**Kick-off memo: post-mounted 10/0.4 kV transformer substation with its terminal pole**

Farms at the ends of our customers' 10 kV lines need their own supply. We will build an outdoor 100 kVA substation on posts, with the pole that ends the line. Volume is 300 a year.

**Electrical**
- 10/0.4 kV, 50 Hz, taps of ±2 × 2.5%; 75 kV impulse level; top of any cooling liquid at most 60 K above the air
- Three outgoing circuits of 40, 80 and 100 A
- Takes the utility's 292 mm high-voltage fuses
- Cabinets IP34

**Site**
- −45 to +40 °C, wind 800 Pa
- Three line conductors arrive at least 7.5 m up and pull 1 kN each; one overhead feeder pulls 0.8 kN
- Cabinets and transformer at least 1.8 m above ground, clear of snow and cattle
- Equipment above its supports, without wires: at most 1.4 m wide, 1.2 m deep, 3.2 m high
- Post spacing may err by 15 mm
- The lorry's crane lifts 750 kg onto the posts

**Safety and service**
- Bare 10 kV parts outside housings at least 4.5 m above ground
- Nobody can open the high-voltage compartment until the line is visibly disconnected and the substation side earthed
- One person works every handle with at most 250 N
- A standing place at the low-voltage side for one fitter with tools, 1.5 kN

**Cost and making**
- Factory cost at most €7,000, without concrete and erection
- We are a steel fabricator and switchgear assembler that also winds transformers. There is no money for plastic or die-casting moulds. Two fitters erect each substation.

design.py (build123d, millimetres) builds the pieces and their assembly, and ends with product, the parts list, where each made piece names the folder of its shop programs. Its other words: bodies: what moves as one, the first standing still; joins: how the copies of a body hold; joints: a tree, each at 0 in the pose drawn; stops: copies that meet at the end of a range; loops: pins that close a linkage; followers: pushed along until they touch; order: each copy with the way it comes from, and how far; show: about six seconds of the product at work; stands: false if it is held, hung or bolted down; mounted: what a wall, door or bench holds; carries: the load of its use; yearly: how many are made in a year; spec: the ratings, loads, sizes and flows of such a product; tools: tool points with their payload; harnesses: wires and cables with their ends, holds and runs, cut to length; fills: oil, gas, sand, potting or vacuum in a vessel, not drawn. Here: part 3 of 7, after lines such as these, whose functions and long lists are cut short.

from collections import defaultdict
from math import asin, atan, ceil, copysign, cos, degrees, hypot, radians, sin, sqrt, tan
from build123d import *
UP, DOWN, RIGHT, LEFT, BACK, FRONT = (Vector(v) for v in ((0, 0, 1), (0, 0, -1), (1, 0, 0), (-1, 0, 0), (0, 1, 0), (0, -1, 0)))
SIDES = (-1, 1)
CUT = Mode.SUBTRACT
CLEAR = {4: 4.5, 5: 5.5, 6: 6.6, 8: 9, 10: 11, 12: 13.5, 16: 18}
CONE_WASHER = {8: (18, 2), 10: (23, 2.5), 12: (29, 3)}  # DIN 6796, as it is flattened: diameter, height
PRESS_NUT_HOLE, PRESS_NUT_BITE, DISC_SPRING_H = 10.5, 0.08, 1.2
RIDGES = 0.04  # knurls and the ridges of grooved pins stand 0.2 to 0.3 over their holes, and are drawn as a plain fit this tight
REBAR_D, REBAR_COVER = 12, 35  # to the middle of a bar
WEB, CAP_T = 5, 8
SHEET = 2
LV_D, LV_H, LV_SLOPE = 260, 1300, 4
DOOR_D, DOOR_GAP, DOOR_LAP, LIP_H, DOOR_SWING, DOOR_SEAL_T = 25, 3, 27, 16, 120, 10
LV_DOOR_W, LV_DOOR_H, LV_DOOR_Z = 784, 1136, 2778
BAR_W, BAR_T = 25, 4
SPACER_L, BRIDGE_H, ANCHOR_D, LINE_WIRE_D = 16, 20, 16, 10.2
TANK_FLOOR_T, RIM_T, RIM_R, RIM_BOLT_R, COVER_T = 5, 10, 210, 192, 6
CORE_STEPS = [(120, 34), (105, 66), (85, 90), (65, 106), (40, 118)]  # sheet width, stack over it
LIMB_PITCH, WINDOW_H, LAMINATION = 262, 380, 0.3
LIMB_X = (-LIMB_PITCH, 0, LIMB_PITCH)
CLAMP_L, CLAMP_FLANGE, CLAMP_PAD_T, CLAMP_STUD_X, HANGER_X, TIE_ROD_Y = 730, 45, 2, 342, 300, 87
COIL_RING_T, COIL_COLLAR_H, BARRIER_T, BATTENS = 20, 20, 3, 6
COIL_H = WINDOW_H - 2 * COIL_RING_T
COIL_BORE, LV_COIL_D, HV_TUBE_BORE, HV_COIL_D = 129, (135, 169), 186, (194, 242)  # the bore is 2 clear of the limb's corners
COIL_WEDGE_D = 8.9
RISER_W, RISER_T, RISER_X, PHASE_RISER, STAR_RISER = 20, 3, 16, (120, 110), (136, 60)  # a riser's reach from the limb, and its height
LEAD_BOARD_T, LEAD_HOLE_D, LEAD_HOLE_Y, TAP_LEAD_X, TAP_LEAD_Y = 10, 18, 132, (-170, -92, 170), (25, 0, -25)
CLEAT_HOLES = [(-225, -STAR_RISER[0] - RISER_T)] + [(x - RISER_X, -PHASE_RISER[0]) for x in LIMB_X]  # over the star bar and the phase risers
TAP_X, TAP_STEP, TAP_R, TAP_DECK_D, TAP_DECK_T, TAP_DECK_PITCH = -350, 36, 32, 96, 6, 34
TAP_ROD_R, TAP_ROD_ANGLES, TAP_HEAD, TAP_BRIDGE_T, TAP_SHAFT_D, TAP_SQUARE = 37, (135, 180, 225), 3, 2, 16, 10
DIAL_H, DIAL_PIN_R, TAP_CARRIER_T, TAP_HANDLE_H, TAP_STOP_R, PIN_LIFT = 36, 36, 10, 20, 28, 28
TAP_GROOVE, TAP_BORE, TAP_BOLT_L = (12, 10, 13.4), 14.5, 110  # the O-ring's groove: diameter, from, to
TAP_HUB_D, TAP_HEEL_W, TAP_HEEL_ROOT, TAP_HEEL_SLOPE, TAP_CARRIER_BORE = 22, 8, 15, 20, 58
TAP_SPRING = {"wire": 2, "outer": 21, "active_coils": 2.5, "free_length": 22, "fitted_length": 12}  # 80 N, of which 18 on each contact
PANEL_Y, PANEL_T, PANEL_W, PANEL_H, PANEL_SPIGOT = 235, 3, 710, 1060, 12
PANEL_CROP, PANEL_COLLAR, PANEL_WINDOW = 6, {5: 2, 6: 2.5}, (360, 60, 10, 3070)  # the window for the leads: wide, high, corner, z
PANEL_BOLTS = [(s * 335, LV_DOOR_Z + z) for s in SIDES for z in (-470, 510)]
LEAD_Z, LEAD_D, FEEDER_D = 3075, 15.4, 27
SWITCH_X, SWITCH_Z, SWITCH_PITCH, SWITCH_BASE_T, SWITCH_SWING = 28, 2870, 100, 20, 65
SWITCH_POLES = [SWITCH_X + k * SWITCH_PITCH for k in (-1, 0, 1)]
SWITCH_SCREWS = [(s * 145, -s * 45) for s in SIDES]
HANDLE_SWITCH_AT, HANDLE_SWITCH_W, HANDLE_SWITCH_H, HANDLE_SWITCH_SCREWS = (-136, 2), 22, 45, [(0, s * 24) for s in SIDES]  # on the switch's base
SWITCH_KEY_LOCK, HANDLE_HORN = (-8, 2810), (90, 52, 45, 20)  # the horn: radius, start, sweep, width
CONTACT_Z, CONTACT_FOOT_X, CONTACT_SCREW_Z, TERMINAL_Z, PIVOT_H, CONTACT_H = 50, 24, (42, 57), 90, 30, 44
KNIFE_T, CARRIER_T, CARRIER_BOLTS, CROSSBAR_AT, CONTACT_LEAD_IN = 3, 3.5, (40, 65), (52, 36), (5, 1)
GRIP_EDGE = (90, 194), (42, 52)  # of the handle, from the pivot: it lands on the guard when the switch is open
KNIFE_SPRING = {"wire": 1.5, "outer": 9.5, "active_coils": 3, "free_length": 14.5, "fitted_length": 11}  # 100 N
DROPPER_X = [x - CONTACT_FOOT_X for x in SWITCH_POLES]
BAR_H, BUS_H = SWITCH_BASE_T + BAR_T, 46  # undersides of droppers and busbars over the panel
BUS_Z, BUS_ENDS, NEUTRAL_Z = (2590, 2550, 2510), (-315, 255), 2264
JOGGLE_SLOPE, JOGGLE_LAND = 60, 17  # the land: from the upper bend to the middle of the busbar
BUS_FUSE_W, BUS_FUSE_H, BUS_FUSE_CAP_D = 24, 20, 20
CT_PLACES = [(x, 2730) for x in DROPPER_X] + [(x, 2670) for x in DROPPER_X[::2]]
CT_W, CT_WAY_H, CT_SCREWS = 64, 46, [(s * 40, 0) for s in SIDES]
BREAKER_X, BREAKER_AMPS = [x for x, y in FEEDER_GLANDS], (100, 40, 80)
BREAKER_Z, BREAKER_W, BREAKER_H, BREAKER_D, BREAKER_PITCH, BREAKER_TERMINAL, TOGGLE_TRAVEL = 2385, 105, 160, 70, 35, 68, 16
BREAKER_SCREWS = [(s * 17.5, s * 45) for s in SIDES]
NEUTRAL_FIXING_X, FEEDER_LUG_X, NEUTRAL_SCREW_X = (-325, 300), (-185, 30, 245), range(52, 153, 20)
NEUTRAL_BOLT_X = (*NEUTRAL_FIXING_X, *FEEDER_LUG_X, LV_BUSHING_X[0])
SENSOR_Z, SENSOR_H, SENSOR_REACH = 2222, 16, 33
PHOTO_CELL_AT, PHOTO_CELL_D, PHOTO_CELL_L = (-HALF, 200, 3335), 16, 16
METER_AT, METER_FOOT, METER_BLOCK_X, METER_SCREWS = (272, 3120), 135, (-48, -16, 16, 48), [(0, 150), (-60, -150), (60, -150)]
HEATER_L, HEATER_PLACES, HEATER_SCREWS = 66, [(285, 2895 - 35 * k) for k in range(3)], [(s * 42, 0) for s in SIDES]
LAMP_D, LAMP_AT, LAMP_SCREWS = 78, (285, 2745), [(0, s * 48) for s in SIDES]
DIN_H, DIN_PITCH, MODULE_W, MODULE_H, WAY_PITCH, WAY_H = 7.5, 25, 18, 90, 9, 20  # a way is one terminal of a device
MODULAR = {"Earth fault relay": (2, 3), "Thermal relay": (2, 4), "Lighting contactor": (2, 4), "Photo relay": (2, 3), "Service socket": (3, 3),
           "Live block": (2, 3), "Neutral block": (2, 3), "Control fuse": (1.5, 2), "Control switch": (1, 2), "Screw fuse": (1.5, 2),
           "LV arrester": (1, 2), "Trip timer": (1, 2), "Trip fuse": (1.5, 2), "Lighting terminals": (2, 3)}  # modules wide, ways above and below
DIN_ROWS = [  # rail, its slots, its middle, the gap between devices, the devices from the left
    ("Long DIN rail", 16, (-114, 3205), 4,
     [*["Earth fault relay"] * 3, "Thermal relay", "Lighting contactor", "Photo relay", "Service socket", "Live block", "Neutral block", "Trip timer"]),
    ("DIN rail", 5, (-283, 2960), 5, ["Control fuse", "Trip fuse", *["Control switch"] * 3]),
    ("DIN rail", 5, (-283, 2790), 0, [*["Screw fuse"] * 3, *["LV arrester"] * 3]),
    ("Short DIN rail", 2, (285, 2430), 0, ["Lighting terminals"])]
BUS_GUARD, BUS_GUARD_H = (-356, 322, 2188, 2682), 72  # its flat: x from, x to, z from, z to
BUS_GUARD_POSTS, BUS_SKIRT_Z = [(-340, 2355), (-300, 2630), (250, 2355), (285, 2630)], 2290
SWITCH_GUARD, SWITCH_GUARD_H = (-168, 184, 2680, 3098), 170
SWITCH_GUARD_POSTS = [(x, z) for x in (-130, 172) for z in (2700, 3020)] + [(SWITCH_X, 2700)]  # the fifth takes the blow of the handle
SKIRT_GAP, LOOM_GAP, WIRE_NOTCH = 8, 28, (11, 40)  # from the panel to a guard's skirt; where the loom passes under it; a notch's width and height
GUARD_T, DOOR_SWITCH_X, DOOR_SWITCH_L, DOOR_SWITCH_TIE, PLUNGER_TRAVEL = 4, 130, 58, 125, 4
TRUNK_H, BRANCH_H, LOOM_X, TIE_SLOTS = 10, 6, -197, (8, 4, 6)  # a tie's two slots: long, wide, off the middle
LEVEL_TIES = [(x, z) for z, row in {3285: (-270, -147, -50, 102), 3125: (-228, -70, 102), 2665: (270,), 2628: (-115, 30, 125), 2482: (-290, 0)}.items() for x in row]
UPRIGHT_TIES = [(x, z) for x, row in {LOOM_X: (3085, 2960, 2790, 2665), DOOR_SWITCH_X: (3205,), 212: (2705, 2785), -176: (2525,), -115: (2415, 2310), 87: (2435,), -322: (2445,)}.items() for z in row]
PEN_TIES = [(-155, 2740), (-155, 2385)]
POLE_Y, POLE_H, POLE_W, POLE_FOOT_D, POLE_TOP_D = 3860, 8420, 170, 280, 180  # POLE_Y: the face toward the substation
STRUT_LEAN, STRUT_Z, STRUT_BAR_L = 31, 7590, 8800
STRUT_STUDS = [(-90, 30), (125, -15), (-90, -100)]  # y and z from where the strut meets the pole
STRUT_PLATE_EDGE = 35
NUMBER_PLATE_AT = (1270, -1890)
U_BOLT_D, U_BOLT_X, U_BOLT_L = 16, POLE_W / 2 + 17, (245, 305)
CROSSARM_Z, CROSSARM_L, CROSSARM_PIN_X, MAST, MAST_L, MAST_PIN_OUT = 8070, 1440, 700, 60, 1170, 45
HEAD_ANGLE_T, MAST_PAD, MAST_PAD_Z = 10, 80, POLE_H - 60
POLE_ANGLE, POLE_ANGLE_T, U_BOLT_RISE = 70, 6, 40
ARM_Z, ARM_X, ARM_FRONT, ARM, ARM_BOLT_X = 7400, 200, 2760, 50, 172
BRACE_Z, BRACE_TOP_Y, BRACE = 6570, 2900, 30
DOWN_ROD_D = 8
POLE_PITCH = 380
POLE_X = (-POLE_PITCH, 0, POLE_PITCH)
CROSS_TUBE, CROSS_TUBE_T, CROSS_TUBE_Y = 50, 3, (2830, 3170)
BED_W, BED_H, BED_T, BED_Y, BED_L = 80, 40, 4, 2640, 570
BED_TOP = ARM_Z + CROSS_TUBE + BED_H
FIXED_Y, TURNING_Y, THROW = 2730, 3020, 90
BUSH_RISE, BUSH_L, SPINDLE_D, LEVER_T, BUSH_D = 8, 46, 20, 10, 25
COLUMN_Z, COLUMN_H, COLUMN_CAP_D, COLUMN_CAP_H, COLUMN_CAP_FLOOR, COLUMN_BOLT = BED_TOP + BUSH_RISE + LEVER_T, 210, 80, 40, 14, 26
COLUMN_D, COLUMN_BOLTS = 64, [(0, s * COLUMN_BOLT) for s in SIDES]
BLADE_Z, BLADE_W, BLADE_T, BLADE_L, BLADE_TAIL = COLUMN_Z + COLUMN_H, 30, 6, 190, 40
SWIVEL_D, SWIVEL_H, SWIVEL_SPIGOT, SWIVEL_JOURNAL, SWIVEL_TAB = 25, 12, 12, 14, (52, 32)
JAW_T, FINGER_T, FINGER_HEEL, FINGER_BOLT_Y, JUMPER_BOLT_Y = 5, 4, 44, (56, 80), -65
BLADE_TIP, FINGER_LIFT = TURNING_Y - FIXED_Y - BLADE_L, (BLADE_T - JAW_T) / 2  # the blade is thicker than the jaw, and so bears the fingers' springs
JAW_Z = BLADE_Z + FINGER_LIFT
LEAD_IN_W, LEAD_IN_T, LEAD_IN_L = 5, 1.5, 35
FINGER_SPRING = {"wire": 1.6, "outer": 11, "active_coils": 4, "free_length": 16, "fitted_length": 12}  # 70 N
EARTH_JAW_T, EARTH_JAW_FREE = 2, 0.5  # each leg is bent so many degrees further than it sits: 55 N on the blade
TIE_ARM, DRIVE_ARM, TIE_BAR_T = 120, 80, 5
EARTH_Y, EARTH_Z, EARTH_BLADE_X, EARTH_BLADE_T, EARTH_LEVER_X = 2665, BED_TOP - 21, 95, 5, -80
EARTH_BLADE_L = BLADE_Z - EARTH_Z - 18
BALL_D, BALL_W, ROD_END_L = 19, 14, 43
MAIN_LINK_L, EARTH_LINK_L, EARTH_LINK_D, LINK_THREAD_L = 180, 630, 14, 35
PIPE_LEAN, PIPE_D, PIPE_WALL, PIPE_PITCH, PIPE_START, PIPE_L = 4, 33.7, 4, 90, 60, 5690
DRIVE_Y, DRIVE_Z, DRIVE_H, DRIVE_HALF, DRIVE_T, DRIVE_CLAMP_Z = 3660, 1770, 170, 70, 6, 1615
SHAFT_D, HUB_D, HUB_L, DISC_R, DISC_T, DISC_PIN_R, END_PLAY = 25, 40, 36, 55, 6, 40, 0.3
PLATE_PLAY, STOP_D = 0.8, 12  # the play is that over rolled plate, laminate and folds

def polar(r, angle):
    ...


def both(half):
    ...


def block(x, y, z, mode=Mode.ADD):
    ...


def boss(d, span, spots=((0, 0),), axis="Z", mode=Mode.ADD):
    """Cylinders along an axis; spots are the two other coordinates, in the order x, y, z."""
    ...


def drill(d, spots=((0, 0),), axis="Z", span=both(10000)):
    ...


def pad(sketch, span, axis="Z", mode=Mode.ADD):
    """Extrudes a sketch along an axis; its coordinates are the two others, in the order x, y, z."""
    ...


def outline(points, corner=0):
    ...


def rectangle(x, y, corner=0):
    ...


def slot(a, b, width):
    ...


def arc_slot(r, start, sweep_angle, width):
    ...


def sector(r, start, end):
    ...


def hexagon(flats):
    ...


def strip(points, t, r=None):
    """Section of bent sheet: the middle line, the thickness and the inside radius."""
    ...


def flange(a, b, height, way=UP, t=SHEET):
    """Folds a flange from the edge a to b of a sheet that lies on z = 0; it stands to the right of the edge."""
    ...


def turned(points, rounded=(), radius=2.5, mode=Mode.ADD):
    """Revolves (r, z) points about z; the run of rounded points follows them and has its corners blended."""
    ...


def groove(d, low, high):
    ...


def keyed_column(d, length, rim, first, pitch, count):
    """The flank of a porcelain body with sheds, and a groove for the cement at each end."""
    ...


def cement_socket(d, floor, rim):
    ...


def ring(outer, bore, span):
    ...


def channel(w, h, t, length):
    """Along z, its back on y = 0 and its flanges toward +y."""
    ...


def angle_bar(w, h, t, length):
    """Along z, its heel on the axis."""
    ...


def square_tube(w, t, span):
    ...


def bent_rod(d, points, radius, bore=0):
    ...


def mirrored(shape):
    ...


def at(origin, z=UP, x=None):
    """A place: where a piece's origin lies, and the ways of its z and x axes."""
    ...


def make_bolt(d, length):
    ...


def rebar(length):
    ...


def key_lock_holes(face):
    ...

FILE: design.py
def make_coil_ring():
    with BuildPart() as part:  # oil rises through its holes into the duct between the coils, and the risers leave by its gap
        ring(LIMB_PITCH + 10, COIL_BORE, (0, COIL_RING_T))
        block(both((LIMB_PITCH - BARRIER_T) / 2), both(LIMB_PITCH), (0, COIL_RING_T), Mode.INTERSECT)
        drill(16, [polar((LV_COIL_D[1] + HV_TUBE_BORE) / 4, (k + 0.5) * 360 / BATTENS) for k in range(BATTENS)])
        block(both(RISER_X + RISER_W / 2 + 2), (-LIMB_PITCH, 0), (0, COIL_RING_T), CUT)
    return part.part


def make_lv_tube():
    with BuildPart() as part:
        ring(LV_COIL_D[0], COIL_BORE, (0, COIL_H))
    return part.part


def make_lv_coil():
    with BuildPart() as part:
        ring(LV_COIL_D[1], LV_COIL_D[0], (0, COIL_H))
    return part.part


def make_duct_batten():
    with BuildPart() as part:
        block((0, (HV_TUBE_BORE - LV_COIL_D[1]) / 2 - 0.1), both(4), (0, COIL_H))
    return part.part


def coil_wedges():
    """In the middle step of each quarter of a limb."""
    x, y = (CORE_STEPS[2][0] + COIL_WEDGE_D) / 2, (CORE_STEPS[1][1] + COIL_WEDGE_D) / 2
    return [(s * x, k * y) for s in SIDES for k in SIDES]


def make_coil_wedge():
    with BuildPart() as part:  # it is driven in between limb and coil, and centres the coil
        boss(COIL_WEDGE_D, (0, COIL_H))
    return part.part


def make_hv_tube():
    with BuildPart() as part:
        ring(HV_COIL_D[0], HV_TUBE_BORE, (0, COIL_H))
    return part.part


def make_hv_coil():
    with BuildPart() as part:
        ring(HV_COIL_D[1], HV_COIL_D[0], (0, COIL_H - 2 * COIL_COLLAR_H))
    return part.part


def make_coil_collar():
    with BuildPart() as part:
        ring(HV_COIL_D[1], HV_COIL_D[0] + 0.2, (0, COIL_COLLAR_H))
    return part.part


def make_phase_barrier():
    with BuildPart() as part:
        block(both(TIE_ROD_Y - 12), (0, WINDOW_H), both(BARRIER_T / 2))
    return part.part


def riser(reach, height):
    with BuildPart() as part:  # it lies on the coil's last turn
        pad(strip([(-LV_COIL_D[0] / 2, RISER_T / 2), (-reach, RISER_T / 2), (-reach, height)], RISER_T, 4), both(RISER_W / 2), "X")
    return part.part


def make_phase_riser():
    return riser(*PHASE_RISER)


def make_star_riser():
    with BuildPart() as part:
        add(riser(*STAR_RISER))
        drill(CLEAR[8], [(0, STAR_RISER[1] - RISER_W / 2)], "Y")
    return part.part


def make_star_bar():
    with BuildPart() as part:
        block(both(LIMB_PITCH + RISER_W / 2), (-RISER_T, 0), both(RISER_W / 2))
        drill(CLEAR[8], [(x, 0) for x in LIMB_X], "Y")
    return part.part


def board_bolts(side):
    return [(s * LIMB_PITCH / 2, side * TIE_ROD_Y) for s in SIDES]


def make_lead_board():
    with BuildPart() as part:  # it keeps the high-voltage leads off the yoke, its clamp and the tank
        pad(rectangle(both(HANGER_X - 18), (-45, LEAD_HOLE_Y + 18), 8), (0, LEAD_BOARD_T))
        drill(CLEAR[12], board_bolts(1))
        drill(LEAD_HOLE_D, [(x, LEAD_HOLE_Y) for x in (*TAP_LEAD_X, *LIMB_X)])
    return part.part


def make_lead_cleat():
    half = [(HANGER_X, CLEAT_HOLES[0][1] - LEAD_HOLE_D), (HANGER_X, -TIE_ROD_Y - 16), (LIMB_PITCH / 2 + 20, 18 - TIE_ROD_Y)]
    with BuildPart() as part:  # it braces the low-voltage leads against the forces of a short circuit
        pad(outline(half + [(-x, y) for x, y in half[::-1]], 8), (0, LEAD_BOARD_T))
        drill(CLEAR[12], board_bolts(-1))
        drill(LEAD_D, CLEAT_HOLES)
    return part.part


def tap_rods():
    return [polar(TAP_ROD_R, a) for a in TAP_ROD_ANGLES]


def tap_contacts():
    return [polar(TAP_R, (k - 2.5) * TAP_STEP) for k in range(6)]


def tap_gland_blank():
    with BuildPart() as part:
        turned([(0, -COVER_T), (15, -COVER_T), (15, 0), (20, 0), (20, DIAL_H - 6), (45, DIAL_H - 6), (45, DIAL_H), (0, DIAL_H)])
        drill(TAP_SHAFT_D)
    return part.part


def make_tap_gland():
    with BuildPart() as part:  # its dial has a hole for each tap
        add(tap_gland_blank())
        drill(8.5, [polar(DIAL_PIN_R, 180 + k * TAP_STEP) for k in range(-2, 3)])
        pad(arc_slot(TAP_STOP_R, -2 * TAP_STEP, 4 * TAP_STEP, 6.2), (DIAL_H - 6, DIAL_H), mode=CUT)
    return part.part


def make_tap_carrier():
    with BuildPart() as part:
        ring(TAP_DECK_D, TAP_CARRIER_BORE, (-TAP_CARRIER_T, 0))
        drill(8, tap_rods())
    return part.part


def tap_deck_top(k):
    """Below the cover's top."""
    return -COVER_T - TAP_CARRIER_T - (k + 1) * TAP_DECK_PITCH + TAP_DECK_T


def tap_square():
    return tap_deck_top(2) - TAP_DECK_T - PLATE_PLAY, tap_deck_top(0) + 2 * TAP_HEAD + TAP_BRIDGE_T


def make_tap_shaft():
    tip, shoulder = tap_square()
    with BuildPart() as part:  # ground rod of 5/8 inch; the corners of its square run in the decks
        boss(TAP_SHAFT_D - 0.12, (shoulder, DIAL_H + TAP_HANDLE_H))
        block(both(TAP_SQUARE / 2), both(TAP_SQUARE / 2), (tip, shoulder))
        groove(*TAP_GROOVE)
        drill(5, [(0, DIAL_H + TAP_HANDLE_H - 7)], "Y")
        drill(5, span=(tip, tip + 14))
    return part.part


def make_tap_seal():
    with BuildPart() as part:
        Torus(7.25, 1.25)
    return part.part


def make_tap_handle():
    with BuildPart() as part:
        with BuildSketch() as plan:
            add(slot((-75, 0), (TAP_STOP_R, 0), 20))
            Circle(15)
            fillet([corner for corner in plan.vertices() if abs(corner.X) < 15], 8)
        extrude(amount=DRIVE_T)
        ring(30, TAP_SHAFT_D, (0, TAP_HANDLE_H))
        drill(5, [(0, TAP_HANDLE_H - 7)], "Y")
        drill(8.2, [(-DIAL_PIN_R, 0)])
        drill(6, [(TAP_STOP_R, 0)])
    return part.part


def make_tap_deck():
    with BuildPart() as part:
        ring(TAP_DECK_D, TAP_BORE, (-TAP_DECK_T, 0))
        drill(6, tap_contacts())
        drill(8.2, tap_rods())
    return part.part


def make_tap_contact():
    with BuildPart() as part:  # knurled where it sits in the deck
        boss(10, (0, TAP_HEAD))
        chamfer(part.edges().sort_by(Axis.Z)[-1], 1)
        boss(6 + RIDGES, (-TAP_DECK_T - 6, 0))
    return part.part


def make_tap_bridge():
    t, slope = TAP_BRIDGE_T, radians(TAP_HEEL_SLOPE)
    toe = t / 2 * cos(slope) - TAP_HEAD
    with BuildPart() as part:  # it floats on the square, and stands on two neighbouring contacts and its heel
        pad(sector(TAP_R + 5, -TAP_STEP / 2 - 7, TAP_STEP / 2 + 7), (0, t))
        boss(TAP_HUB_D, (0, t))
        pad(strip([(-TAP_HEEL_ROOT - (t / 2 - toe) / tan(slope), toe), (-TAP_HEEL_ROOT, t / 2), (0, t / 2)], t, 2 * t), both(TAP_HEEL_W / 2), "Y")
        block(both(TAP_SQUARE / 2 + 0.15), both(TAP_SQUARE / 2 + 0.15), (0, t), CUT)
    return part.part


def make_tap_spring():
    return coil_spring(TAP_SPRING)


def tap_spring_top():
    """Above its deck."""
    return TAP_HEAD + TAP_BRIDGE_T + TAP_SPRING["fitted_length"]


def make_tap_sleeve():
    with BuildPart() as part:
        ring(TAP_HUB_D, TAP_BORE, (0, TAP_DECK_PITCH - TAP_DECK_T - tap_spring_top()))
    return part.part


def make_tap_collar():
    with BuildPart() as part:
        ring(TAP_HUB_D, TAP_SHAFT_D, (0, -tap_deck_top(0) - COVER_T - tap_spring_top()))
    return part.part


def make_tap_spacer():
    with BuildPart() as part:
        ring(14, 8.2, (0, TAP_DECK_PITCH - TAP_DECK_T))
    return part.part


def make_tap_bolt():
    return make_bolt(8, TAP_BOLT_L)


# Low-voltage panel. Its pieces lie with their backs on z = 0

def shifted(centres, holes):
    return [(x + u, z + v) for x, z in centres for u, v in holes]


def make_panel_boss():
    high = LV_D - SHEET - PANEL_Y - PANEL_T
    with BuildPart() as part:  # its spigot is welded tight in the wall from outside
        boss(20, (0, high))
        boss(PANEL_SPIGOT, (-SHEET, 0))
        drill(8, span=(high - 12, high))
    return part.part


def din_screws():
    return [(x + s * (slots - 1) * DIN_PITCH / 2, z) for _, slots, (x, z), _, _ in DIN_ROWS for s in SIDES]


def tie_slots(along_x, along_y):
    long, wide, off = TIE_SLOTS
    with Locations(*[Pos(*p) for p in along_x], *[Pos(*p) * Rot(0, 0, 90) for p in along_y]), Locations((0, -off), (0, off)):
        Box(long, wide, 2 * WEB, mode=CUT)


def panel_threads():
    fives = [(CT_PLACES, CT_SCREWS), ([(x, BREAKER_Z) for x in BREAKER_X], BREAKER_SCREWS), ([METER_AT], METER_SCREWS),
             (HEATER_PLACES, HEATER_SCREWS), ([LAMP_AT], LAMP_SCREWS)]
    return {5: [p for device in fives for p in shifted(*device)] + din_screws() + [(x, NEUTRAL_Z) for x in NEUTRAL_SCREW_X],
            6: [(x, z) for x in BUS_ENDS for z in BUS_Z] + shifted([(SWITCH_X, SWITCH_Z)], SWITCH_SCREWS) + BUS_GUARD_POSTS + SWITCH_GUARD_POSTS}


def make_panel():
    wide, high, corner, middle = PANEL_WINDOW
    with BuildPart() as part:
        block(both(PANEL_W / 2), both(PANEL_H / 2), (-PANEL_T, 0))
        chamfer(part.edges().filter_by(Axis.Z), PANEL_CROP)
        pad(Pos(0, middle - LV_DOOR_Z) * rectangle(both(wide / 2), both(high / 2), corner), (-PANEL_T, 0), mode=CUT)
        with Locations((0, -LV_DOOR_Z)):
            drill(CLEAR[8], PANEL_BOLTS)
            drill(PRESS_NUT_HOLE, [(x, NEUTRAL_Z) for x in NEUTRAL_BOLT_X])
            for d, spots in panel_threads().items():  # drawn collars make each thread longer than that of a nut
                boss(d + PANEL_T, (-PANEL_T - PANEL_COLLAR[d], -PANEL_T), spots)
                drill(d, spots)
            tie_slots(LEVEL_TIES, UPRIGHT_TIES + PEN_TIES)
    return part.part


def make_switch_base():
    with BuildPart() as part:
        pad(rectangle(both(158), both(66), 5), (0, SWITCH_BASE_T))
        drill(CLEAR[6], SWITCH_SCREWS)
        screws = [(x - SWITCH_X + s * CONTACT_FOOT_X, s * z) for x in SWITCH_POLES for s in SIDES for z in CONTACT_SCREW_Z]
        drill(5, screws + shifted([HANDLE_SWITCH_AT], HANDLE_SWITCH_SCREWS), span=(3, SWITCH_BASE_T))
    return part.part


def switch_contact_blank():
    edge = CONTACT_FOOT_X + BAR_W / 2
    with BuildPart() as part:
        pad(strip([(edge, BAR_T / 2), (0, BAR_T / 2), (0, CONTACT_H)], BAR_T), (CONTACT_Z - 15, CONTACT_Z + 15), "Y")
        block((edge - BAR_W, edge), (CONTACT_Z, TERMINAL_Z + 13), (0, BAR_T))
        drill(8.2, [(CONTACT_Z, PIVOT_H)], "X")
        drill(CLEAR[5], [(CONTACT_FOOT_X, z) for z in CONTACT_SCREW_Z])
        drill(PRESS_NUT_HOLE, [(CONTACT_FOOT_X, TERMINAL_Z)])
    return part.part


def make_switch_contact():
    long, deep = CONTACT_LEAD_IN
    with BuildPart() as part:
        add(switch_contact_blank())
        for s in SIDES:  # lead-ins that spread the knives
            pad(outline([(s * BAR_T / 2, CONTACT_H - long), (s * BAR_T / 2, CONTACT_H), (s * (BAR_T / 2 - deep), CONTACT_H)]), (0, TERMINAL_Z), "Y", CUT)
    return part.part


def make_knife():
    with BuildPart() as part:
        pad(rectangle((-12.5, 2 * CONTACT_Z + 15), both(BAR_W / 2), 8), both(KNIFE_T / 2))
        drill(8.2)
        drill(CLEAR[5], [(x, 0) for x in CARRIER_BOLTS])
    return part.part


def coil_spring(sizes):
    with BuildPart() as part:
        ring(sizes["outer"], sizes["outer"] - 2 * sizes["wire"], (0, sizes["fitted_length"]))
    return part.part


def make_knife_spring():
    return coil_spring(KNIFE_SPRING)


def knife_carrier(grip):
    """It is thinner than a contact, so that the springs press the knives on that. Its nose lands on the upper contact."""
    crown = [(68, 38), (118, 184), *GRIP_EDGE] if grip else [(70, 52)]
    with BuildPart() as part:
        with BuildSketch() as plan:
            add(outline([(28, -12), (78, -12), (78, 14), (100, 14), (100, 26), *crown, (28, 52)], 4))
            if grip:  # the horn lies before the key lock's bolt until the switch is fully open
                add(arc_slot(*HANDLE_HORN))
                corners = [Vector(corner) for corner in plan.vertices()]
                fillet([corner for corner, p in zip(plan.vertices(), corners) if 0 < p.X < p.Y and abs(p.length - HANDLE_HORN[0]) < 12], 4)
        extrude(amount=CARRIER_T / 2, both=True)
        drill(5.1, [(x, 0) for x in CARRIER_BOLTS])
        drill(12.1, [CROSSBAR_AT])
    return part.part


def make_knife_carrier():
    return knife_carrier(False)


def make_switch_handle():
    return knife_carrier(True)


def make_crossbar():
    with BuildPart() as part:
        boss(12, (HANDLE_SWITCH_AT[0] - 9, SWITCH_PITCH + 10))
    return part.part


def make_handle_switch():
    half = HANDLE_SWITCH_W / 2
    with BuildPart() as part:
        block(both(half), both(30), (0, 4))
        block(both(half), both(18), (0, HANDLE_SWITCH_H))
        drill(8.1, span=(HANDLE_SWITCH_H - 10, HANDLE_SWITCH_H))
        drill(12.1, span=(HANDLE_SWITCH_H - 15 - PLUNGER_TRAVEL, HANDLE_SWITCH_H - 10))
        drill(CLEAR[5], HANDLE_SWITCH_SCREWS)
        drill(4, [(y, WAY_H) for y in ways(4)], "X", (-half, 6 - half))
    return part.part


def make_handle_plunger():
    collar = HANDLE_SWITCH_H - 10 - PLUNGER_TRAVEL
    with BuildPart() as part:  # as the crossbar of the shut switch presses it in
        boss(8, (collar, PIVOT_H + CROSSBAR_AT[1] - 6))
        boss(12, (collar - 3, collar))
    return part.part


def joggled(width, length):
    """A bar from a terminal at y = 0 to the back of a busbar at y = length."""
    low, high = BAR_H + BAR_T / 2, BUS_H - BAR_T / 2
    knee = length - JOGGLE_LAND
    with BuildPart() as part:  # it passes 8 clear of the next busbar
        pad(strip([(-10, low), (knee - (high - low) / tan(radians(JOGGLE_SLOPE)), low), (knee, high), (length + 12, high)], BAR_T, 5), both(width / 2), "X")
        drill(CLEAR[8])
        drill(PRESS_NUT_HOLE, [(0, length)])
    return part.part


def make_dropper_a():
    return joggled(BAR_W, SWITCH_Z - TERMINAL_Z - BUS_Z[0])


def make_dropper_b():
    return joggled(BAR_W, SWITCH_Z - TERMINAL_Z - BUS_Z[1])


def make_dropper_c():
    return joggled(BAR_W, SWITCH_Z - TERMINAL_Z - BUS_Z[2])


def make_tail_a():
    return joggled(20, BUS_Z[0] - BREAKER_Z - BREAKER_TERMINAL)


def make_tail_b():
    return joggled(20, BUS_Z[1] - BREAKER_Z - BREAKER_TERMINAL)


def make_tail_c():
    return joggled(20, BUS_Z[2] - BREAKER_Z - BREAKER_TERMINAL)


def bus_joints(phase):
    return [DROPPER_X[phase]] + [x + (phase - 1) * BREAKER_PITCH for x in BREAKER_X]


def flat_bar(holes):
    with BuildPart() as part:
        block((min(holes) - 13, max(holes) + 13), both(BAR_W / 2), (0, BAR_T))
        drill(CLEAR[8], [(x, 0) for x in holes])
    return part.part


def make_busbar_a():
    return flat_bar([*BUS_ENDS, *bus_joints(0)])


def make_busbar_b():
    return flat_bar([*BUS_ENDS, *bus_joints(1)])


def make_busbar_c():
    return flat_bar([*BUS_ENDS, *bus_joints(2)])


def make_neutral_bar():
    with BuildPart() as part:
        add(flat_bar(NEUTRAL_BOLT_X))
        drill(CLEAR[5], [(x, 0) for x in NEUTRAL_SCREW_X])
    return part.part


def pillar(flats, height, thread):
    with BuildPart() as part:
        pad(hexagon(flats), (0, height))
        boss(6, (-8, 0))
        drill(thread, span=(height - 14, height))
    return part.part


def make_bus_insulator():
    return pillar(24, BUS_H, 8)


def make_bus_fuse():
    half, (across, high) = BUS_FUSE_W / 2, CONE_WASHER[8]
    with BuildPart() as part:  # its stud holds the busbar on the insulator and is its supply terminal, so no wire lies ahead of it
        pad(rectangle(both(half), both(half), 4), (high, BUS_FUSE_H))
        boss(BUS_FUSE_CAP_D, (high, 52))
        boss(across, (0, high))
        boss(8, (-14, 0))
        drill(5, [(0, BUS_FUSE_H / 2)], "X", (half - 6, half))
    return part.part


def make_meter_fuse():
    return make_bus_fuse()


def make_short_pillar():
    return pillar(13, BUS_GUARD_H, 6)


def make_long_pillar():
    return pillar(13, SWITCH_GUARD_H, 6)


def guard(edges, height, posts, windows, skirts):
    """Its face lies on z = 0. A skirt runs along an edge, and ends so far over the panel."""
    x0, x1, z0, z1 = edges
    block((x0, x1), (0, z1 - z0), (-GUARD_T, 0))
    for (xa, za), (xb, zb), gap in skirts:
        flange((xa, za - z0), (xb, zb - z0), height + GUARD_T - gap, DOWN, GUARD_T)
    drill(CLEAR[6], [(x, z - z0) for x, z in posts])
    for x, z, w, h in windows:
        pad(rectangle((x - w / 2, x + w / 2), (z - z0 - h / 2, z - z0 + h / 2), 3), (-GUARD_T, 0), mode=CUT)


def make_bus_guard():
    x0, x1, z0, z1 = BUS_GUARD
    left, right = SWITCH_GUARD[0] - 3 * GUARD_T, SWITCH_GUARD[1] + 3 * GUARD_T
    skirts = [((x0, z1 - 1), (x0, BUS_SKIRT_Z), SKIRT_GAP), ((x1, BUS_SKIRT_Z), (x1, z1 - 1), SKIRT_GAP),
              ((left, z1), (x0 + 1, z1), LOOM_GAP), ((x1 - 1, z1), (right, z1), LOOM_GAP)]
    with BuildPart() as part:  # where cables or the loom pass, bare metal lies more than a finger's length inside it
        guard(BUS_GUARD, BUS_GUARD_H, BUS_GUARD_POSTS, [(x, BREAKER_Z, BREAKER_W - 11, 56) for x in BREAKER_X], skirts)
        drill(BUS_FUSE_CAP_D + 3, [(x, z - z0) for x in BUS_ENDS for z in BUS_Z])
    return part.part


def make_switch_guard():
    a, b = (Vector(p).rotate(Axis.Z, SWITCH_SWING) + Vector(SWITCH_Z - CONTACT_Z, SWITCH_BASE_T + PIVOT_H) for p in GRIP_EDGE)
    low, high = a.X + (b.X - a.X) * (SWITCH_GUARD_H + GUARD_T - a.Y) / (b.Y - a.Y), SWITCH_Z + 75
    (x0, x1, z0, z1), (wide, tall) = SWITCH_GUARD, WIRE_NOTCH
    foot, notch, floor = BUS_GUARD[3] + 2, SWITCH_Z + HANDLE_SWITCH_AT[1] - z0, -SWITCH_GUARD_H - GUARD_T
    skirts = [((x0, z1 - 1), (x0, foot), SKIRT_GAP), ((x1, foot), (x1, z1 - 1), SKIRT_GAP),
              ((x1 - 1, z1), (x0 + 1, z1), SKIRT_GAP), ((x0 + 1, z0), (x1 - 1, z0), BUS_GUARD_H + GUARD_T + 2)]
    with BuildPart() as part:  # a box over the switch and the transformer's leads, with no gap as wide as a finger
        guard(SWITCH_GUARD, SWITCH_GUARD_H, SWITCH_GUARD_POSTS, [(SWITCH_X, (low + high) / 2, 10, high - low)], skirts)
        block((x0 - 2 * GUARD_T, x0), (notch - wide / 2, notch + wide / 2), (floor, floor + tall), CUT)
        key_lock_holes(Pos(SWITCH_KEY_LOCK[0], SWITCH_KEY_LOCK[1] - z0))
    return part.part


def ways(count):
    return [(k - (count - 1) / 2) * WAY_PITCH for k in range(count)]


def breaker():
    poles = [(k * BREAKER_PITCH, s * BREAKER_TERMINAL) for k in (-1, 0, 1) for s in SIDES]
    with BuildPart() as part:
        pad(rectangle(both(BREAKER_W / 2), both(BREAKER_H / 2), 2), (0, BREAKER_D))
        pad(rectangle(both(BREAKER_W / 2 - 7), both(26), 3), (BREAKER_D, BREAKER_D + 10))
        with Locations(*[(x, y, BAR_H) for x, y in poles]):
            Box(28, 28, BREAKER_D, align=(Align.CENTER, Align.CENTER, Align.MIN), mode=CUT)
        drill(8, poles, span=(8, BAR_H))
        drill(CLEAR[5], BREAKER_SCREWS)
        drill(11, BREAKER_SCREWS, span=(BREAKER_D - 16, BREAKER_D))
        drill(4, [(y, WAY_H) for y in ways(2)], "X", (-BREAKER_W / 2, 6 - BREAKER_W / 2))  # terminals of the shunt trip
        block(both(8.1), both(6 + TOGGLE_TRAVEL / 2), (BREAKER_D - 5, BREAKER_D + 10), CUT)
    return part.part


def make_breaker_40():
    return breaker()


def make_breaker_80():
    return breaker()


def make_breaker_100():
    return breaker()


def toggle():
    with BuildPart() as part:
        block(both(8), both(6), (0, 36))
        fillet(part.edges().group_by(Axis.Z)[-1], 2)
    return part.part


def make_toggle_40():
    return toggle()


def make_toggle_80():
    return toggle()


def make_toggle_100():
    return toggle()


def make_current_transformer():
    with BuildPart() as part:
        pad(rectangle(both(CT_W / 2), (0, 60), 8), both(20), "Y")
        block(both(47), both(10), (0, 4))
        block(both(BAR_W / 2 + 1), both(20), (BAR_H - 1, BAR_H + BAR_T + 1), CUT)
        drill(CLEAR[5], CT_SCREWS)
        drill(4, [(y, CT_WAY_H) for y in ways(3)], "X", (CT_W / 2 - 6, CT_W / 2))
    return part.part


def make_neutral_sensor():
    with BuildPart() as part:
        boss(40, both(SENSOR_H / 2), [(0, SENSOR_REACH)], "Y")
        block(both(14), both(SENSOR_H / 2), (0, SENSOR_REACH))
        drill(26, [(0, SENSOR_REACH)], "Y")
        drill(6, span=(0, 12))
    return part.part


def make_photo_cell():
    with BuildPart() as part:
        boss(22, (0, 14))
        fillet(part.edges().sort_by(Axis.Z)[-1], 9)
        boss(PHOTO_CELL_D, (-PHOTO_CELL_L, 0))
    return part.part


def make_photo_cell_nut():
    return gland_nut(PHOTO_CELL_D, 22)


def make_meter():
    with BuildPart() as part:
        pad(rectangle(both(75), both(160), 8), (0, 4))
        pad(rectangle(both(78), (-METER_FOOT, 138), 10), (0, 45))
        pad(rectangle(both(78), (-70, 138), 10), (45, 75))
        block(both(50), (50, 90), (73, 75), CUT)
        for s in SIDES:
            block((s * 20, s * 80), (138, 160), (0, 4), CUT)
        drill(CLEAR[5], METER_SCREWS)
        drill(4, [(x + u, WAY_H) for x in METER_BLOCK_X for u in ways(3)], "Y", (-METER_FOOT, 6 - METER_FOOT))
    return part.part


def make_heater():
    with BuildPart() as part:
        block(both(49), both(10), (0, 4))
        pad(rectangle(both(10), (0, 20), 4), both(HEATER_L / 2), "X")
        drill(CLEAR[5], HEATER_SCREWS)
    return part.part


def make_lamp():
    with BuildPart() as part:
        boss(LAMP_D, (0, 70))
        fillet(part.edges().sort_by(Axis.Z)[-1], 30)
        pad(slot(*LAMP_SCREWS, 18), (0, 4))
        drill(CLEAR[5], LAMP_SCREWS)
    return part.part


def din_rail(slots):
    with BuildPart() as part:
        pad(strip([(-17.5, 7), (-13, 7), (-13, 0.5), (13, 0.5), (13, 7), (17.5, 7)], 1, 0.8), both(slots * DIN_PITCH / 2 + 5), "X")
        for k in range(slots):
            x = (k - (slots - 1) / 2) * DIN_PITCH
            pad(slot((x - 4.85, 0), (x + 4.85, 0), 5.3), (0, 1), mode=CUT)
    return part.part


def make_long_din_rail():
    return din_rail(DIN_ROWS[0][1])

def make_din_rail():
    return din_rail(DIN_ROWS[1][1])


def make_short_din_rail():
    return din_rail(DIN_ROWS[3][1])


def modular(device):
    """DIN foot: the floor of the recess lies on the rail's lips, and two hooks reach behind them."""
    edge, (width, count) = MODULE_H / 2, MODULAR[device]
    half = [(17.65, 0), (17.65, -1.2), (16.6, -1.2), (17.65, -5), (edge, -5), (edge, 44), (22.5, 44), (22.5, 62)]
    with BuildPart() as part:
        pad(outline(half + [(-y, z) for y, z in half[::-1]]), both(width * MODULE_W / 2 - 0.2), "X")
        for s in SIDES:
            drill(5, [(x, WAY_H) for x in ways(count)], "Y", (s * edge, s * (edge - 6)))
            drill(6, [(x, s * (edge - 8)) for x in ways(count)], span=(38, 44))
    return part.part


def make_earth_fault_relay():
    return modular("Earth fault relay")


def make_thermal_relay():
    return modular("Thermal relay")


def make_lighting_contactor():
    return modular("Lighting contactor")


def make_photo_relay():
    return modular("Photo relay")


def make_trip_timer():
    return modular("Trip timer")


def make_service_socket():
    with BuildPart() as part:
        add(modular("Service socket"))
        drill(38, span=(45, 62))
        drill(5, [(s * 9.5, 0) for s in SIDES], span=(26, 62))
    return part.part


def make_lv_arrester():
    return modular("LV arrester")


def make_control_switch():
    with BuildPart() as part:
        add(modular("Control switch"))
        block(both(5), (2, 10), (62, 72))
    return part.part


def make_screw_fuse():
    with BuildPart() as part:
        add(modular("Screw fuse"))
        boss(22, (62, 78))
    return part.part


def make_control_fuse():
    return make_screw_fuse()


def make_trip_fuse():
    return make_screw_fuse()


def make_lighting_terminals():
    return modular("Lighting terminals")


def make_live_block():
    return modular("Live block")


def make_neutral_block():
    return modular("Neutral block")


def make_door_switch_bracket():
    with BuildPart() as part:
        pad(strip([(WEB / 2, 45), (WEB / 2, WEB / 2), (DOOR_SWITCH_TIE + 12, WEB / 2)], WEB), both(20), "X")
        drill(5, [(s * 10, 45) for s in SIDES])
        tie_slots([], [(0, DOOR_SWITCH_TIE)])
    return part.part


def make_door_switch():
    with BuildPart() as part:
        block(both(17), (0, DOOR_SWITCH_L), (-20, 0))
        drill(8.1, [(0, -10)], "Y", (0, 10))
        drill(12.1, [(0, -10)], "Y", (10, 15 + PLUNGER_TRAVEL))
        drill(CLEAR[5], [(s * 10, 45) for s in SIDES])
    return part.part


def make_door_plunger():
    with BuildPart() as part:  # as the shut door presses it in
        boss(8, (-DOOR_D, 10 + PLUNGER_TRAVEL), [(0, -10)], "Y")
        fillet(part.edges().sort_by(Axis.Y)[0], 3)
        boss(12, (10 + PLUNGER_TRAVEL, 13 + PLUNGER_TRAVEL), [(0, -10)], "Y")
    return part.part


def gland(thread, flats, bore):
    with BuildPart() as part:
        boss(flats - 2, (0, 28))
        fillet(part.edges().sort_by(Axis.Z)[-1], 5)
        pad(hexagon(flats), (0, 5))
        pad(hexagon(flats), (10, 21))
        ring(thread, bore, (-10, 0))
    return part.part


def gland_nut(thread, flats):
    with BuildPart() as part:
        pad(hexagon(flats), (0, 6))
        drill(thread)
    return part.part


def make_lead_gland():
    return gland(25, 30, LEAD_D)


def make_lead_gland_nut():
    return gland_nut(25, 32)


def make_lighting_gland():
    with BuildPart() as part:  # its membrane is pierced when the street lights are connected
        add(make_lead_gland())
        boss(LEAD_D, (20, 22))
    return part.part


def make_lighting_gland_nut():
    return make_lead_gland_nut()


def make_feeder_gland():
    return gland(40, 46, FEEDER_D)


def make_feeder_gland_nut():
    return gland_nut(40, 50)


# Pole, strut and line fittings

def pole_depth(z):
    return POLE_FOOT_D + (POLE_TOP_D - POLE_FOOT_D) * z / POLE_H


def corner_bars(*faces):
    """Places of the bars in a pole, two under each face, which is given by its foot and head (y, z). They are prestressed, and cut off at the crown."""
    places, crown = [], Vector(0, *faces[1][1])
    for side, face in zip(SIDES, faces):
        foot, head = (Vector(0, *p) for p in face)
        along = (head - foot).normalized()
        top = foot + along * ((crown - foot).dot(along) + 2) + along.cross(LEFT) * side * REBAR_COVER
        places += [at(top + RIGHT * s * (POLE_W / 2 - REBAR_COVER), -along) for s in SIDES]
    return places


def pole_bars():
    return corner_bars([(0, 0), (0, POLE_H)], [(POLE_FOOT_D, 0), (POLE_TOP_D, POLE_H)])


def make_pole_bar():
    return rebar(POLE_H - REBAR_COVER)


def make_pole():
    # Drawn from the ground up, without its buried length and the wire round its bars
    bar = make_pole_bar()
    with BuildPart() as part:
        pad(outline([(0, 0), (POLE_FOOT_D, 0), (POLE_TOP_D, POLE_H), (0, POLE_H)]), both(POLE_W / 2), "X")
        chamfer(part.edges().sort_by(SortBy.LENGTH)[-4:], 12)
        drill(CLEAR[16], shifted([(pole_depth(STRUT_Z), STRUT_Z)], STRUT_STUDS[::2]), "X")
        with Locations(*pole_bars()):
            add(bar, mode=CUT)
    return part.part


def strut_corners():
    """Knee, toe, heel, crown and the top of the seat, from where the strut meets the pole."""
    toe = STRUT_Z * tan(radians(STRUT_LEAN))
    heel = toe + POLE_FOOT_D / cos(radians(STRUT_LEAN))
    seat = (pole_depth(STRUT_Z + 50) - pole_depth(STRUT_Z), 50)
    (crown,) = shifted([seat], [polar(POLE_TOP_D - 25, STRUT_LEAN)])
    return [(0, 0), (toe, -STRUT_Z), (heel, -STRUT_Z), crown, seat]


def strut_bars():
    knee, toe, heel, crown, _ = strut_corners()
    return corner_bars([toe, knee], [heel, crown])


def make_strut_bar():
    return rebar(STRUT_BAR_L)


def make_strut():
    # Drawn from the ground up, without its buried length and the wire round its bars
    bar = make_strut_bar()
    with BuildPart() as part:
        pad(outline(strut_corners()), both(POLE_W / 2), "X")
        chamfer(part.edges().sort_by(SortBy.LENGTH)[-4:], 12)
        drill(CLEAR[16], [STRUT_STUDS[1], NUMBER_PLATE_AT], "X")
        with Locations(*strut_bars()):
            add(bar, mode=CUT)
    return part.part


def make_strut_plate():
    with BuildPart() as part:  # two bolts in the pole keep it from swinging, so that it takes the strut's thrust
        with BuildSketch():
            add(outline(STRUT_STUDS[::-1]))
            offset(amount=STRUT_PLATE_EDGE)
        extrude(amount=POLE_ANGLE_T)
        drill(CLEAR[16], STRUT_STUDS)
    return part.part


def make_number_plate():
    with BuildPart() as part:
        pad(outline([(-70, -160), (70, -160), (70, 120), (130, 120), (130, 270), (-70, 270)], 10), (0, SHEET))
        drill(CLEAR[16])
    return part.part


def u_bolt(length):
    with BuildPart() as part:
        bent_rod(U_BOLT_D, [(-U_BOLT_X, -length, 0), (-U_BOLT_X, 0, 0), (U_BOLT_X, 0, 0), (U_BOLT_X, -length, 0)], 28)
    return part.part


def make_upper_u_bolt():
    return u_bolt(U_BOLT_L[0])


def make_lower_u_bolt():
    return u_bolt(U_BOLT_L[1])


def make_crossarm():
    with BuildPart() as part:
        angle_bar(POLE_ANGLE, POLE_ANGLE, HEAD_ANGLE_T, CROSSARM_L)
        drill(CLEAR[16], [(U_BOLT_RISE, CROSSARM_L / 2 + s * U_BOLT_X) for s in SIDES], "Y")
    return part.part


def make_mast():
    with BuildPart() as part:
        angle_bar(MAST, MAST, HEAD_ANGLE_T, MAST_L)
    return part.part


def make_mast_pad():
    with BuildPart() as part:  # the line draws the mast against the pole's head here
        block(both(MAST_PAD / 2), (-HEAD_ANGLE_T, 0), both(MAST_PAD / 2))
    return part.part


def make_clamp_angle():
    with BuildPart() as part:
        angle_bar(POLE_ANGLE, POLE_ANGLE, POLE_ANGLE_T, 2 * ARM_X)
        drill(CLEAR[16], [(U_BOLT_RISE, ARM_X + s * U_BOLT_X) for s in SIDES], "Y")
    return part.part


def make_left_arm():
    with BuildPart() as part:
        angle_bar(ARM, ARM, WEB, POLE_Y - ARM_FRONT)
        drill(CLEAR[12], [(ARM_X - ARM_BOLT_X, y - ARM_FRONT) for y in CROSS_TUBE_Y], "Y")
    return part.part


def make_right_arm():
    return mirrored(make_left_arm())


def brace_line():
    return Vector(0, POLE_Y - 20, BRACE_Z + 5), Vector(0, BRACE_TOP_Y, ARM_Z - 15)


def make_brace():
    foot, top = brace_line()
    with BuildPart() as part:
        square_tube(BRACE, 3, (-20, round((top - foot).length)))
    return part.part


def make_down_rod():
    with BuildPart() as part:  # it earths the steel on the pole
        boss(DOWN_ROD_D, (0, CROSSARM_Z + POLE_ANGLE))
    return part.part


# Disconnector

def make_cross_tube():
    with BuildPart() as part:
        square_tube(CROSS_TUBE, CROSS_TUBE_T, both(POLE_PITCH + BED_W / 2 + 10))
        drill(CLEAR[12], [(0, s * ARM_BOLT_X) for s in SIDES], "Y")
        drill(28, [(0, s * ARM_BOLT_X) for s in SIDES], "Y", (0, CROSS_TUBE))  # for the socket spanner
    return part.part


def make_pole_bed():
    with BuildPart() as part:
        channel(BED_W, BED_H, BED_T, BED_L)
        drill(CLEAR[8], [(0, FIXED_Y - BED_Y + y) for _, y in COLUMN_BOLTS], "Y")
        drill(27, [(0, TURNING_Y - BED_Y)], "Y")
        drill(SPINDLE_D + 0.5, [(BED_TOP - EARTH_Z, EARTH_Y - BED_Y)], "X")
    return part.part


def make_bearing_housing():
    with BuildPart() as part:
        ring(35, BUSH_D, (BUSH_RISE + BED_T - BUSH_L + 1, 0))
    return part.part


def make_column_bush():
    with BuildPart() as part:  # a knurled band keeps it from turning in its housing
        boss(32, (0, BUSH_RISE))
        ring(BUSH_D + RIDGES, SPINDLE_D, (BUSH_RISE - BUSH_L, 0))
    return part.part


def make_column_spindle():
    with BuildPart() as part:
        boss(SPINDLE_D - 0.1, (-BUSH_L - END_PLAY, 0))
        boss(16, (0, LEVER_T - 2))
        drill(12, span=(-BUSH_L - 1, -BUSH_L + 26))
    return part.part


def make_column_lever():
    tie, drive = polar(TIE_ARM, 90 - THROW / 2), polar(DRIVE_ARM, -THROW / 2)
    with BuildPart() as part:
        boss(COLUMN_CAP_D, (0, LEVER_T))
        pad(slot((0, 0), tie, 26), (0, LEVER_T))
        pad(slot((0, 0), drive, 26), (0, LEVER_T))
        drill(16.1)
        drill(CLEAR[8], COLUMN_BOLTS)
        drill(8, [tie])
        drill(10, [drive])
    return part.part


def make_tie_bar():
    with BuildPart() as part:
        pad(slot((-POLE_PITCH, 0), (POLE_PITCH, 0), 26), (0, TIE_BAR_T))
        drill(12.4, [(x, 0) for x in POLE_X])
    return part.part


def make_tie_bush():
    with BuildPart() as part:
        ring(12, 8.2, (0, TIE_BAR_T + PLATE_PLAY))
    return part.part


def make_column_packer():
    with BuildPart() as part:
        boss(COLUMN_CAP_D, (0, JAW_Z - COLUMN_H - BED_TOP))
        drill(CLEAR[8], COLUMN_BOLTS)
    return part.part


def make_column():
    length = COLUMN_H - 2 * COLUMN_CAP_FLOOR
    with BuildPart() as part:
        turned([(0, length), (0, 0)], keyed_column(COLUMN_D, length, 70, 42, 42, 3))
    return part.part


def make_column_cap():
    with BuildPart() as part:
        boss(COLUMN_CAP_D, (0, COLUMN_CAP_H))
        chamfer(part.edges().filter_by(GeomType.CIRCLE), 2)
        cement_socket(COLUMN_D, COLUMN_CAP_FLOOR, COLUMN_CAP_H)
        drill(8, COLUMN_BOLTS)
    return part.part


def make_swivel_post():
    top = SWIVEL_H + TIE_BAR_T + PLATE_PLAY
    with BuildPart() as part:
        boss(SWIVEL_D, (0, SWIVEL_H))
        boss(SWIVEL_JOURNAL, (0, top))
        boss(SWIVEL_SPIGOT, (1 - BLADE_T, 0))
        drill(8)
    return part.part


def swivel_line():
    y, z = SWIVEL_TAB
    return [(-BLADE_W / 2, TIE_BAR_T / 2), (y, TIE_BAR_T / 2), (y, z + 16)], TIE_BAR_T, 8


def make_swivel_terminal():
    with BuildPart() as part:  # it stays with the line while the blade turns under it; a braid carries the current past its pivot
        pad(strip(*swivel_line()), both(BLADE_W / 2), "X")
        drill(SWIVEL_JOURNAL + 0.25)
        drill(CLEAR[10], [(0, SWIVEL_TAB[1])], "Y")
    return part.part


def lead_ins(faces, span, axis):
    """Bevels on both edges of a blade, which spread the jaw as it swings in."""
    edge = BLADE_W / 2
    for s in SIDES:
        for face, inward in zip(faces, (LEAD_IN_T, -LEAD_IN_T)):
            pad(outline([(s * (edge - LEAD_IN_W), face), (s * edge, face), (s * edge, face + inward)]), span, axis, CUT)


def make_main_blade():
    with BuildPart() as part:
        block(both(BLADE_W / 2), (-BLADE_L, BLADE_TAIL), (0, BLADE_T))
        lead_ins((0, BLADE_T), (-BLADE_L, LEAD_IN_L - BLADE_L), "Y")
        drill(CLEAR[8], COLUMN_BOLTS)
        drill(SWIVEL_SPIGOT + 0.2)
    return part.part


def make_jaw_plate():
    w, tongue, arm, y = BLADE_W / 2, BLADE_TIP - 8, EARTH_BLADE_X + 15, EARTH_Y - FIXED_Y
    with BuildPart() as part:
        pad(outline([(-w, y - 18), (arm, y - 18), (arm, y + 18), (w, y + 18), (w, tongue), (-w, tongue)], 4), (0, JAW_T))
        drill(CLEAR[8], COLUMN_BOLTS)
        drill(CLEAR[10], [(0, JUMPER_BOLT_Y)])
        drill(CLEAR[6], [(0, y) for y in FINGER_BOLT_Y])
        drill(4.1, [(EARTH_BLADE_X, y + s * 8) for s in SIDES])
    return part.part


def make_jaw_finger():
    with BuildPart() as part:
        pad(rectangle(both(BLADE_W / 2), (FINGER_HEEL, BLADE_TIP + 20), 4), (0, FINGER_T))
        drill(CLEAR[6], [(0, y) for y in FINGER_BOLT_Y])
    return part.part


def make_finger_spring():
    return coil_spring(FINGER_SPRING)


def make_earth_jaw():
    t, grip = EARTH_JAW_T, (EARTH_BLADE_T + EARTH_JAW_T) / 2
    leg = [(10, -t / 2), (10, -12), (grip, -24), (grip, -40), (grip + 4, -47)]
    with BuildPart() as part:
        pad(strip([(-x, z) for x, z in leg[::-1]] + leg, t, 2 * t), both(15), "Y")
        drill(4.1, [(0, s * 8) for s in SIDES], span=(-t, 0))
    return part.part


def make_earth_shaft():
    with BuildPart() as part:
        boss(SPINDLE_D, (-POLE_PITCH - BED_W / 2 - 25, POLE_PITCH + EARTH_BLADE_X + 15))
    return part.part


def earth_blade_blank():
    with BuildPart() as part:
        pad(rectangle((2, EARTH_BLADE_L), both(BLADE_W / 2), 2), both(EARTH_BLADE_T / 2))
        drill(SPINDLE_D)
    return part.part


def make_earth_blade():
    with BuildPart() as part:
        add(earth_blade_blank())
        lead_ins(both(EARTH_BLADE_T / 2), (EARTH_BLADE_L - LEAD_IN_L, EARTH_BLADE_L), "X")
    return part.part


def make_shaft_collar():
    with BuildPart() as part:
        ring(32, SPINDLE_D + 0.25, (0, 12))
    return part.part


def make_pipe_crank():
    with BuildPart() as part:
        pad(slot((0, 0), (DRIVE_ARM, 0), 26), (0, LEVER_T))
        ring(54, PIPE_D + 0.2, (0, LEVER_T))
        drill(10, [(DRIVE_ARM, 0)])
    return part.part


def make_earth_lever():
    with BuildPart() as part:
        pad(rectangle((2, DRIVE_ARM + 14), both(BLADE_W / 2), 2), (0, LEVER_T))
        drill(SPINDLE_D)
        drill(10, [(DRIVE_ARM, 0)])
    return part.part


def make_earth_link_rod():
    with BuildPart() as part:  # M10 at both ends
        boss(10, (-EARTH_LINK_L, 0))
        chamfer(part.edges().filter_by(GeomType.CIRCLE), 1)
        boss(EARTH_LINK_D, (LINK_THREAD_L - EARTH_LINK_L, -LINK_THREAD_L))
    return part.part


def make_rod_end():
    with BuildPart() as part:
        boss(28, both(5))
        boss(15, (12, ROD_END_L), axis="X")
        Sphere(BALL_D / 2 + 0.03, mode=CUT)
        drill(10, axis="X", span=(ROD_END_L - 22, ROD_END_L))
    return part.part


def make_rod_end_ball():
    with BuildPart() as part:
        Sphere(BALL_D / 2)
        boss(BALL_D + 2, both(BALL_W / 2), mode=Mode.INTERSECT)
        drill(10.1)
    return part.part


def make_ball_spacer():
    with BuildPart() as part:
        ring(16, 10.5, (0, SPACER_L))
    return part.part
